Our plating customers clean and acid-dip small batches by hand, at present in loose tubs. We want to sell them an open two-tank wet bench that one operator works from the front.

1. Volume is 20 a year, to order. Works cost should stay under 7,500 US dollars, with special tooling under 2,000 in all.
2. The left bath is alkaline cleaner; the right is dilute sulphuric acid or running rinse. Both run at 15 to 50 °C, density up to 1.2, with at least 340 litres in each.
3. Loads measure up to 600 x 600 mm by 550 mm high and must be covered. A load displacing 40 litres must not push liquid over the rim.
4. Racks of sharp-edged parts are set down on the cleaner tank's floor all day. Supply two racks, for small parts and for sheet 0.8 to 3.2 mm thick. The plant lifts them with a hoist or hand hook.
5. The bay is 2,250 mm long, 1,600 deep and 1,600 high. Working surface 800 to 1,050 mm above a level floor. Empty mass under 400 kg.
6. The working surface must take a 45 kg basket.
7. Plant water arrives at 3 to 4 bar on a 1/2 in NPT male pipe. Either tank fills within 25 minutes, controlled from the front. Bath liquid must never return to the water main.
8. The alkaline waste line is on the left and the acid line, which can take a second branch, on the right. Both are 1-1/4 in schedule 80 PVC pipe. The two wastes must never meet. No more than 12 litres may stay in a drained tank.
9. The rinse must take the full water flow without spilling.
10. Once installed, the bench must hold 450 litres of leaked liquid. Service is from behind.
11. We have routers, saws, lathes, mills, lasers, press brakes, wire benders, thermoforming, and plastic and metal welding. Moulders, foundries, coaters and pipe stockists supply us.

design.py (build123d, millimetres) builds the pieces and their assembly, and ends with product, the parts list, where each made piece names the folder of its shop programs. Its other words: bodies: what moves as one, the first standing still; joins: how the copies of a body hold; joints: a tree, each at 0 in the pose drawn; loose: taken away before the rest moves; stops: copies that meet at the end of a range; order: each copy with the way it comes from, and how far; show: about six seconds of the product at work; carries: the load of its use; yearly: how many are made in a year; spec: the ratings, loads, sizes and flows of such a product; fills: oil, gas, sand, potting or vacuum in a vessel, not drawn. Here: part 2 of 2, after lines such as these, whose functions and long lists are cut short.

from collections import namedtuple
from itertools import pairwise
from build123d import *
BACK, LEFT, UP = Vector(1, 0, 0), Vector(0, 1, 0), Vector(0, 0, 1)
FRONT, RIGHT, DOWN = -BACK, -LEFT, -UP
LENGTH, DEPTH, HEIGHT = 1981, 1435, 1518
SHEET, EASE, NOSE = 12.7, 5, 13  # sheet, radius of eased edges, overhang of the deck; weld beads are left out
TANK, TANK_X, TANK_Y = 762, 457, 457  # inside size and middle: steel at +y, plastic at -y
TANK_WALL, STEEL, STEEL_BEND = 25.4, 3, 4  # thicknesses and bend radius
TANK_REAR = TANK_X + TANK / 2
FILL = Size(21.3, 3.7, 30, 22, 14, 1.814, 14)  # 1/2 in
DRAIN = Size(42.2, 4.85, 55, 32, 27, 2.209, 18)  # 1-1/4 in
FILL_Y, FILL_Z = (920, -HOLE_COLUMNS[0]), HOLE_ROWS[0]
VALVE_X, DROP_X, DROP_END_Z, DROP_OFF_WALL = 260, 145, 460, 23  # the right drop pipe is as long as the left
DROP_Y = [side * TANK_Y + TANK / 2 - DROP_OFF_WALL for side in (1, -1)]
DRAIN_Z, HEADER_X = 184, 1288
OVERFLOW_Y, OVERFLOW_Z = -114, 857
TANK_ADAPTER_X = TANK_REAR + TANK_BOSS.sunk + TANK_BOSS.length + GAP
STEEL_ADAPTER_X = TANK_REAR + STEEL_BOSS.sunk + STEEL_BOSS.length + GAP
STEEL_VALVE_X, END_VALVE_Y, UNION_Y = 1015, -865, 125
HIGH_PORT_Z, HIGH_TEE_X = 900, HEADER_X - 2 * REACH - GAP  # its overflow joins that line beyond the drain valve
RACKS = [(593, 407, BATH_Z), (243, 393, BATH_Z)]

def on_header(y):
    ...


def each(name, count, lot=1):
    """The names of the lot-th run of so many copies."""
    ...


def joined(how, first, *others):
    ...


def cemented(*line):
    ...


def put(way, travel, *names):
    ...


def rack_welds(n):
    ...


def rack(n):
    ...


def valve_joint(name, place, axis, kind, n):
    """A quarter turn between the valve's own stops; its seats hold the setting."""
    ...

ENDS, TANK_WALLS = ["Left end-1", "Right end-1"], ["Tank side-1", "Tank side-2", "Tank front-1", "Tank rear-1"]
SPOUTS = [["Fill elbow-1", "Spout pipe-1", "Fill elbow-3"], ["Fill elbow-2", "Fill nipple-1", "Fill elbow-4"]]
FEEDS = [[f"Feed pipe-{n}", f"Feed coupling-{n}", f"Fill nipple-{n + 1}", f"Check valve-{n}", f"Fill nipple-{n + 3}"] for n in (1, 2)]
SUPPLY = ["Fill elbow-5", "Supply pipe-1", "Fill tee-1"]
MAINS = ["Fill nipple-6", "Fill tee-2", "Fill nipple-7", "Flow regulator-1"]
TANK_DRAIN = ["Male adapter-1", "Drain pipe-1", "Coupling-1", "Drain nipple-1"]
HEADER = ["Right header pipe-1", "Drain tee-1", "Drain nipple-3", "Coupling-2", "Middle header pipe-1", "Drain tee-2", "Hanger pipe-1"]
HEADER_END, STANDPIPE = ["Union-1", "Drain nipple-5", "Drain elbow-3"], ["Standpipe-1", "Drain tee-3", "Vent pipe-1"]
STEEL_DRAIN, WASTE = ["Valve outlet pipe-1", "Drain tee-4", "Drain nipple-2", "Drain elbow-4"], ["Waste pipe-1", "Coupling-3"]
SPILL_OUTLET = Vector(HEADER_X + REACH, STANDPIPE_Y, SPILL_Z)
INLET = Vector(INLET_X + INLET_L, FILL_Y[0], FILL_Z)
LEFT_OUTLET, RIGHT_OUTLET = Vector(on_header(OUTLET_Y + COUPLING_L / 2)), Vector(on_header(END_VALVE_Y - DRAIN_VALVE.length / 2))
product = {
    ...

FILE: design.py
    "joins": [
        # Hot-gas and extrusion welds with PP rod
        *joined("weld", "Floor-1", "Front panel-1", *ENDS, "Kerb-1", "Post-1", *each("Bearer", 3), *each("Plate bearer", 3), "Waste saddle-1"),
        *joined("weld", "Front divider-1", "Floor-1", "Front panel-1", "Cross divider-1"),
        *joined("weld", "Rear divider-1", "Floor-1", "Kerb-1", "Cross divider-1"),
        ["Floor-1", "Cross divider-1", "weld"],
        *[[end, other, "weld"] for end in ENDS for other in ("Front panel-1", "Kerb-1", "Deck-1", "Riser front-1", "Riser top-1")],
        *joined("weld", "Deck-1", "Front panel-1", "Riser front-1", *each("Deck rib", 3), *each("Saddle", 4)),
        *joined("weld", "Riser top-1", "Riser front-1", "Post-1"),
        *joined("weld", "Riser front-1", *each("Deck rib", 3)),
        *joined("weld", "Post-1", "Kerb-1", "Standpipe stay-1"),
        *joined("weld", "Left end-1", *each("Supply saddle", 2)),
        *joined("weld", "Bearing plate-1", *each("Plate bearer", 3), *each("Cleat", 4)),
        *joined("weld", "Tank front-1", *each("Tank side", 2)),
        # The plastic tank is welded to its bearers over the last 100 mm at the drain end, and grows forward on them from there
        *joined("weld", "Tank floor-1", *TANK_WALLS, *each("Bearer", 3)),
        *joined("weld", "Tank rear-1", *each("Tank side", 2), *each("Bearer", 3), *each("Tank boss", 2)),
        # TIG welds; the floor's seam has a fillet inside and out
        *joined("weld", "Steel rear-1", "Steel floor-1", "Steel front-1", *each("Steel boss", 2), *each("Rim angle", 2)),
        *joined("weld", "Steel front-1", "Steel floor-1", *each("Rim angle", 2, 2)),
        *[[a, b, "weld"] for a, b in pairwise([*each("Rim angle", 4), "Rim angle-1"])],
        *rack_welds(1), *rack_welds(2),  # the forks are resistance-welded across the mast, and keep their temper
        ["Steel floor-1", "Bearing plate-1", "rests"],
        # Solvent cement
        *[join for n, spout in enumerate(SPOUTS, 1)
          for join in cemented(f"Feed pipe-{n}", f"Fill valve-{n}", f"Valve nipple-{n}", *spout, f"Drop pipe-{n}")],
        *cemented(*FEEDS[1], *SUPPLY),
        *cemented(*FEEDS[0], "Fill tee-1", *MAINS, "Inlet pipe-1", "Inlet adapter-1"),
        *cemented("Fill tee-2", "Breaker pipe-1", "Vacuum breaker-1"),
        *cemented(*TANK_DRAIN, "Drain tee-1"),
        *cemented("Male adapter-2", "Drain nipple-4", "Drain elbow-1", "Downpipe-1", "Drain elbow-2", "Overflow pipe-1", "Drain tee-2"),
        *cemented("Drain valve-2", *HEADER, *HEADER_END, *STANDPIPE),
        *cemented("Male adapter-3", "Valve inlet pipe-1", "Drain valve-1", *STEEL_DRAIN, *WASTE),
        *cemented("Male adapter-4", "Cleaner overflow pipe-1", "Drain elbow-5", "Cleaner downpipe-1", "Drain tee-4"),
        ["Pipe hanger-1", "Hanger pipe-1", "clamp"],
    ],
    "joints": [
        valve_joint("left fill", (VALVE_X, FILL_Y[0], FILL_Z), UP, "Fill", 1),
        valve_joint("right fill", (VALVE_X, FILL_Y[1], FILL_Z), UP, "Fill", 2),
        valve_joint("left drain", (STEEL_VALVE_X, TANK_Y, DRAIN_Z), DOWN, "Drain", 1),
        valve_joint("right drain", on_header(END_VALVE_Y), DOWN, "Drain", 2),
        # A rack stands free; baths over 290 l cover its crook, which then takes the plant's lifting hook. Only the lift is a joint
        *[{"name": name, "type": "slide", "on": "bench", "moves": name, "at": place, "axis": UP, "range": [0, 870], "loose": True}
          for name, place in zip(("rear rack", "front rack"), RACKS)],
    ],
    "stops": [{"joint": "rear rack", "at": 0, "between": ["Rack runner-2", "Steel floor-1"]},
              {"joint": "front rack", "at": 0, "between": ["Rack runner-5", "Steel floor-1"]}],
    "order": [
        # The tray is welded from inside before the tanks are in the gun's way
        *put(UP, 1500, "Floor-1", "Front panel-1", *ENDS, "Kerb-1", "Front divider-1", "Cross divider-1", "Rear divider-1",
             each("Bearer", 3), each("Plate bearer", 3), "Bearing plate-1",
             each("Cleat", 4), "Waste saddle-1"),
        # The bosses are welded from both sides before the rear walls meet their floors
        {"group": "plastic tank", "steps": [*put(BACK, 60, "Tank rear-1", each("Tank boss", 2)),
                                            *put(FRONT, 60, "Tank floor-1", each("Tank side", 2), "Tank front-1")]},
        {"group": "steel tank", "steps": [*put(BACK, 60, "Steel rear-1", each("Steel boss", 2)), *put(DOWN, 60, "Steel floor-1"),
                                          *put(UP, 870, "Steel front-1", *each("Rim angle", 4))]},
        {"group": "deck", "steps": put(DOWN, 60, "Deck-1", each("Deck rib", 3))},
        *put(UP, 1500, "@plastic tank", "@steel tank", "@deck", "Riser front-1"),
        # All saddles are welded before any PVC is near
        *put(UP, 600, each("Saddle", 4), each("Supply saddle", 2), *[[f"Fill valve-{n}", f"Fill handle-{n}"] for n in (1, 2)]),
        *put(BACK, 1200, each("Feed pipe", 2)),  # the left one comes in through the eye of the supply saddle
        *[{"put": list(pair), "path": [BACK * 190, UP * 100, BACK * 550]} for pair in zip(*[feed[1:] for feed in FEEDS])],
        {"group": "supply", "steps": [*put(LEFT, 60, *SUPPLY), *put(BACK, 60, *MAINS)]},
        {"put": ["@supply"], "path": [BACK * 30, UP * 100, RIGHT * 100, UP * 500]},
        *put(UP, 600, "Breaker pipe-1", "Vacuum breaker-1"),
        *put(BACK, 400, "Inlet pipe-1", "Inlet adapter-1"),
        *[step for n, spout in enumerate(SPOUTS, 1) for step in (
            *put(FRONT, 850, f"Valve nipple-{n}"),
            {"group": f"spout {n}", "steps": [*put(RIGHT, 60, *spout), *put(DOWN, 60, f"Drop pipe-{n}")]},
            {"put": [f"@spout {n}"], "path": [FRONT * 30, UP * 1100]})],
        {"group": "overflow", "steps": [*put(DOWN, 80, "Drain elbow-1", "Downpipe-1", "Drain elbow-2"), *put(BACK, 80, "Overflow pipe-1")]},
        {"group": "header", "steps": put(LEFT, 200, ["Drain valve-2", "Drain handle-2"], *HEADER, "Pipe hanger-1", *HEADER_END)},
        {"group": "cleaner overflow", "steps": put(UP, 80, "Drain tee-4", "Cleaner downpipe-1", "Drain elbow-5")},
        *put(BACK, 700, "Male adapter-4", "Cleaner overflow pipe-1"),
        *[{"put": names, "path": [BACK * 36, UP * 200, BACK * 700]} for names in (  # in over the kerb; the adapters screw in
            *[[name] for name in TANK_DRAIN], ["Male adapter-3"], ["Valve inlet pipe-1"], ["Drain valve-1", "Drain handle-1"],
            ["Valve outlet pipe-1"], ["@cleaner overflow"], ["Drain nipple-2"], ["Drain elbow-4"])],
        *put(LEFT, 550, *WASTE),
        *put(BACK, 700, "Male adapter-2", "Drain nipple-4"),
        *[{"put": [group], "path": [BACK * 36, UP * 170, BACK * 700]} for group in ("@overflow", "@header")],
        {"group": "post", "steps": [*put(LEFT, 60, "Post-1", "Standpipe stay-1", "Hanger bracket-1"),
                                    *put(RIGHT, 60, each("Washer", 2), each("Post screw", 2)), *put(LEFT, 60, each("Lock nut", 2))]},
        *put(UP, 1500, "@post", *STANDPIPE),
        {"put": ["Hanger bolt-1"], "path": [BACK * 40, UP * 200, BACK * 200]},
        *put(UP, 100, "Riser top-1"),
        *put(RIGHT, 80, "Hook-1", "Hook screw-1"),
        *[step for n in (1, 2) for step in ({"group": f"rack {n}", "steps": put(UP, 600, *rack(n))}, *put(UP, 1400, f"@rack {n}"))],
    ],
    "show": [{"move": {"left drain": 90, "right drain": 90}, "seconds": 0.8},
             {"move": {"left fill": 90, "right fill": 90}, "seconds": 1},
             {"move": {"left fill": 0, "right fill": 0}, "seconds": 0.8},
             {"move": {"front rack": 870}, "seconds": 1.5},
             {"move": {"front rack": 0}, "seconds": 1.3},
             {"move": {"left drain": 0, "right drain": 0}, "seconds": 0.8}],
    "carries": [{"on": ["Deck-1"], "newtons": 500}, {"on": ["Hook-1"], "newtons": 50}],
    "fills": [{"in": "Tank floor-1", "of": "water", "litres": 378}, {"in": "Steel floor-1", "of": "water", "litres": 378}],
    "spec": {
        "size": [DEPTH + NOSE, LENGTH, HEIGHT],  # without the hook
        "bar": 4, "range_c": [15, 50], "celsius": [5, 50], "use": "wet", "watts": 0,
        "grams": 1110000,
        "meets": ["water", "alkaline cleaner", "dilute sulphuric acid"],  # acid in the plastic tank only
        "wetted": ["Tank floor-1", *TANK_WALLS, *each("Tank boss", 2), "Steel floor-1", "Steel front-1", "Steel rear-1", *each("Steel boss", 2),
                   *rack(1), *rack(2), *each("Drop pipe", 2), *each("Drain valve", 2)],
        "mates": [["Inlet adapter-1", "NPT 1/2", INLET, BACK], ["Coupling-3", "ASTM D2467 socket 1-1/4", LEFT_OUTLET, LEFT],
                  ["Drain valve-2", "ASTM D2467 socket 1-1/4", RIGHT_OUTLET, RIGHT], ["Drain tee-3", "ASTM D2467 socket 1-1/4", SPILL_OUTLET, BACK]],
        "loads": [{"in": "Supply pipe-1", "bar": 10}, {"in": "Tank front-1", "bar": 0.1}],  # a brim-full bath of density 1.2
        "flows": [
            *[{"of": "water", "bar": 4, "in": INLET + FRONT * FILL.socket, "out": [DROP_X, y, DROP_END_Z + FILL.od],
               "open": {valve: 90}, "shut": {valve: 0}, "bore": 13}
              for valve, y in zip(("left fill", "right fill"), DROP_Y)],
            *[{"of": "water", "bar": 0.09, "in": [TANK_REAR + TANK_WALL, y, DRAIN_Z], "out": out,
               "open": {valve: 0}, "shut": {valve: 90}, "bore": 30}
              for valve, y, out in (("left drain", TANK_Y, LEFT_OUTLET + RIGHT * DRAIN.od),
                                    ("right drain", -TANK_Y, RIGHT_OUTLET + LEFT * DRAIN.od))],
            {"of": "water", "bar": 0.005, "in": [STEEL_ADAPTER_X, TANK_Y, HIGH_PORT_Z], "out": LEFT_OUTLET + RIGHT * DRAIN.od, "bore": 30},
            {"of": "water", "bar": 0.005, "in": [TANK_ADAPTER_X, OVERFLOW_Y, OVERFLOW_Z], "out": SPILL_OUTLET + FRONT * DRAIN.socket, "bore": 30}],
    },
}
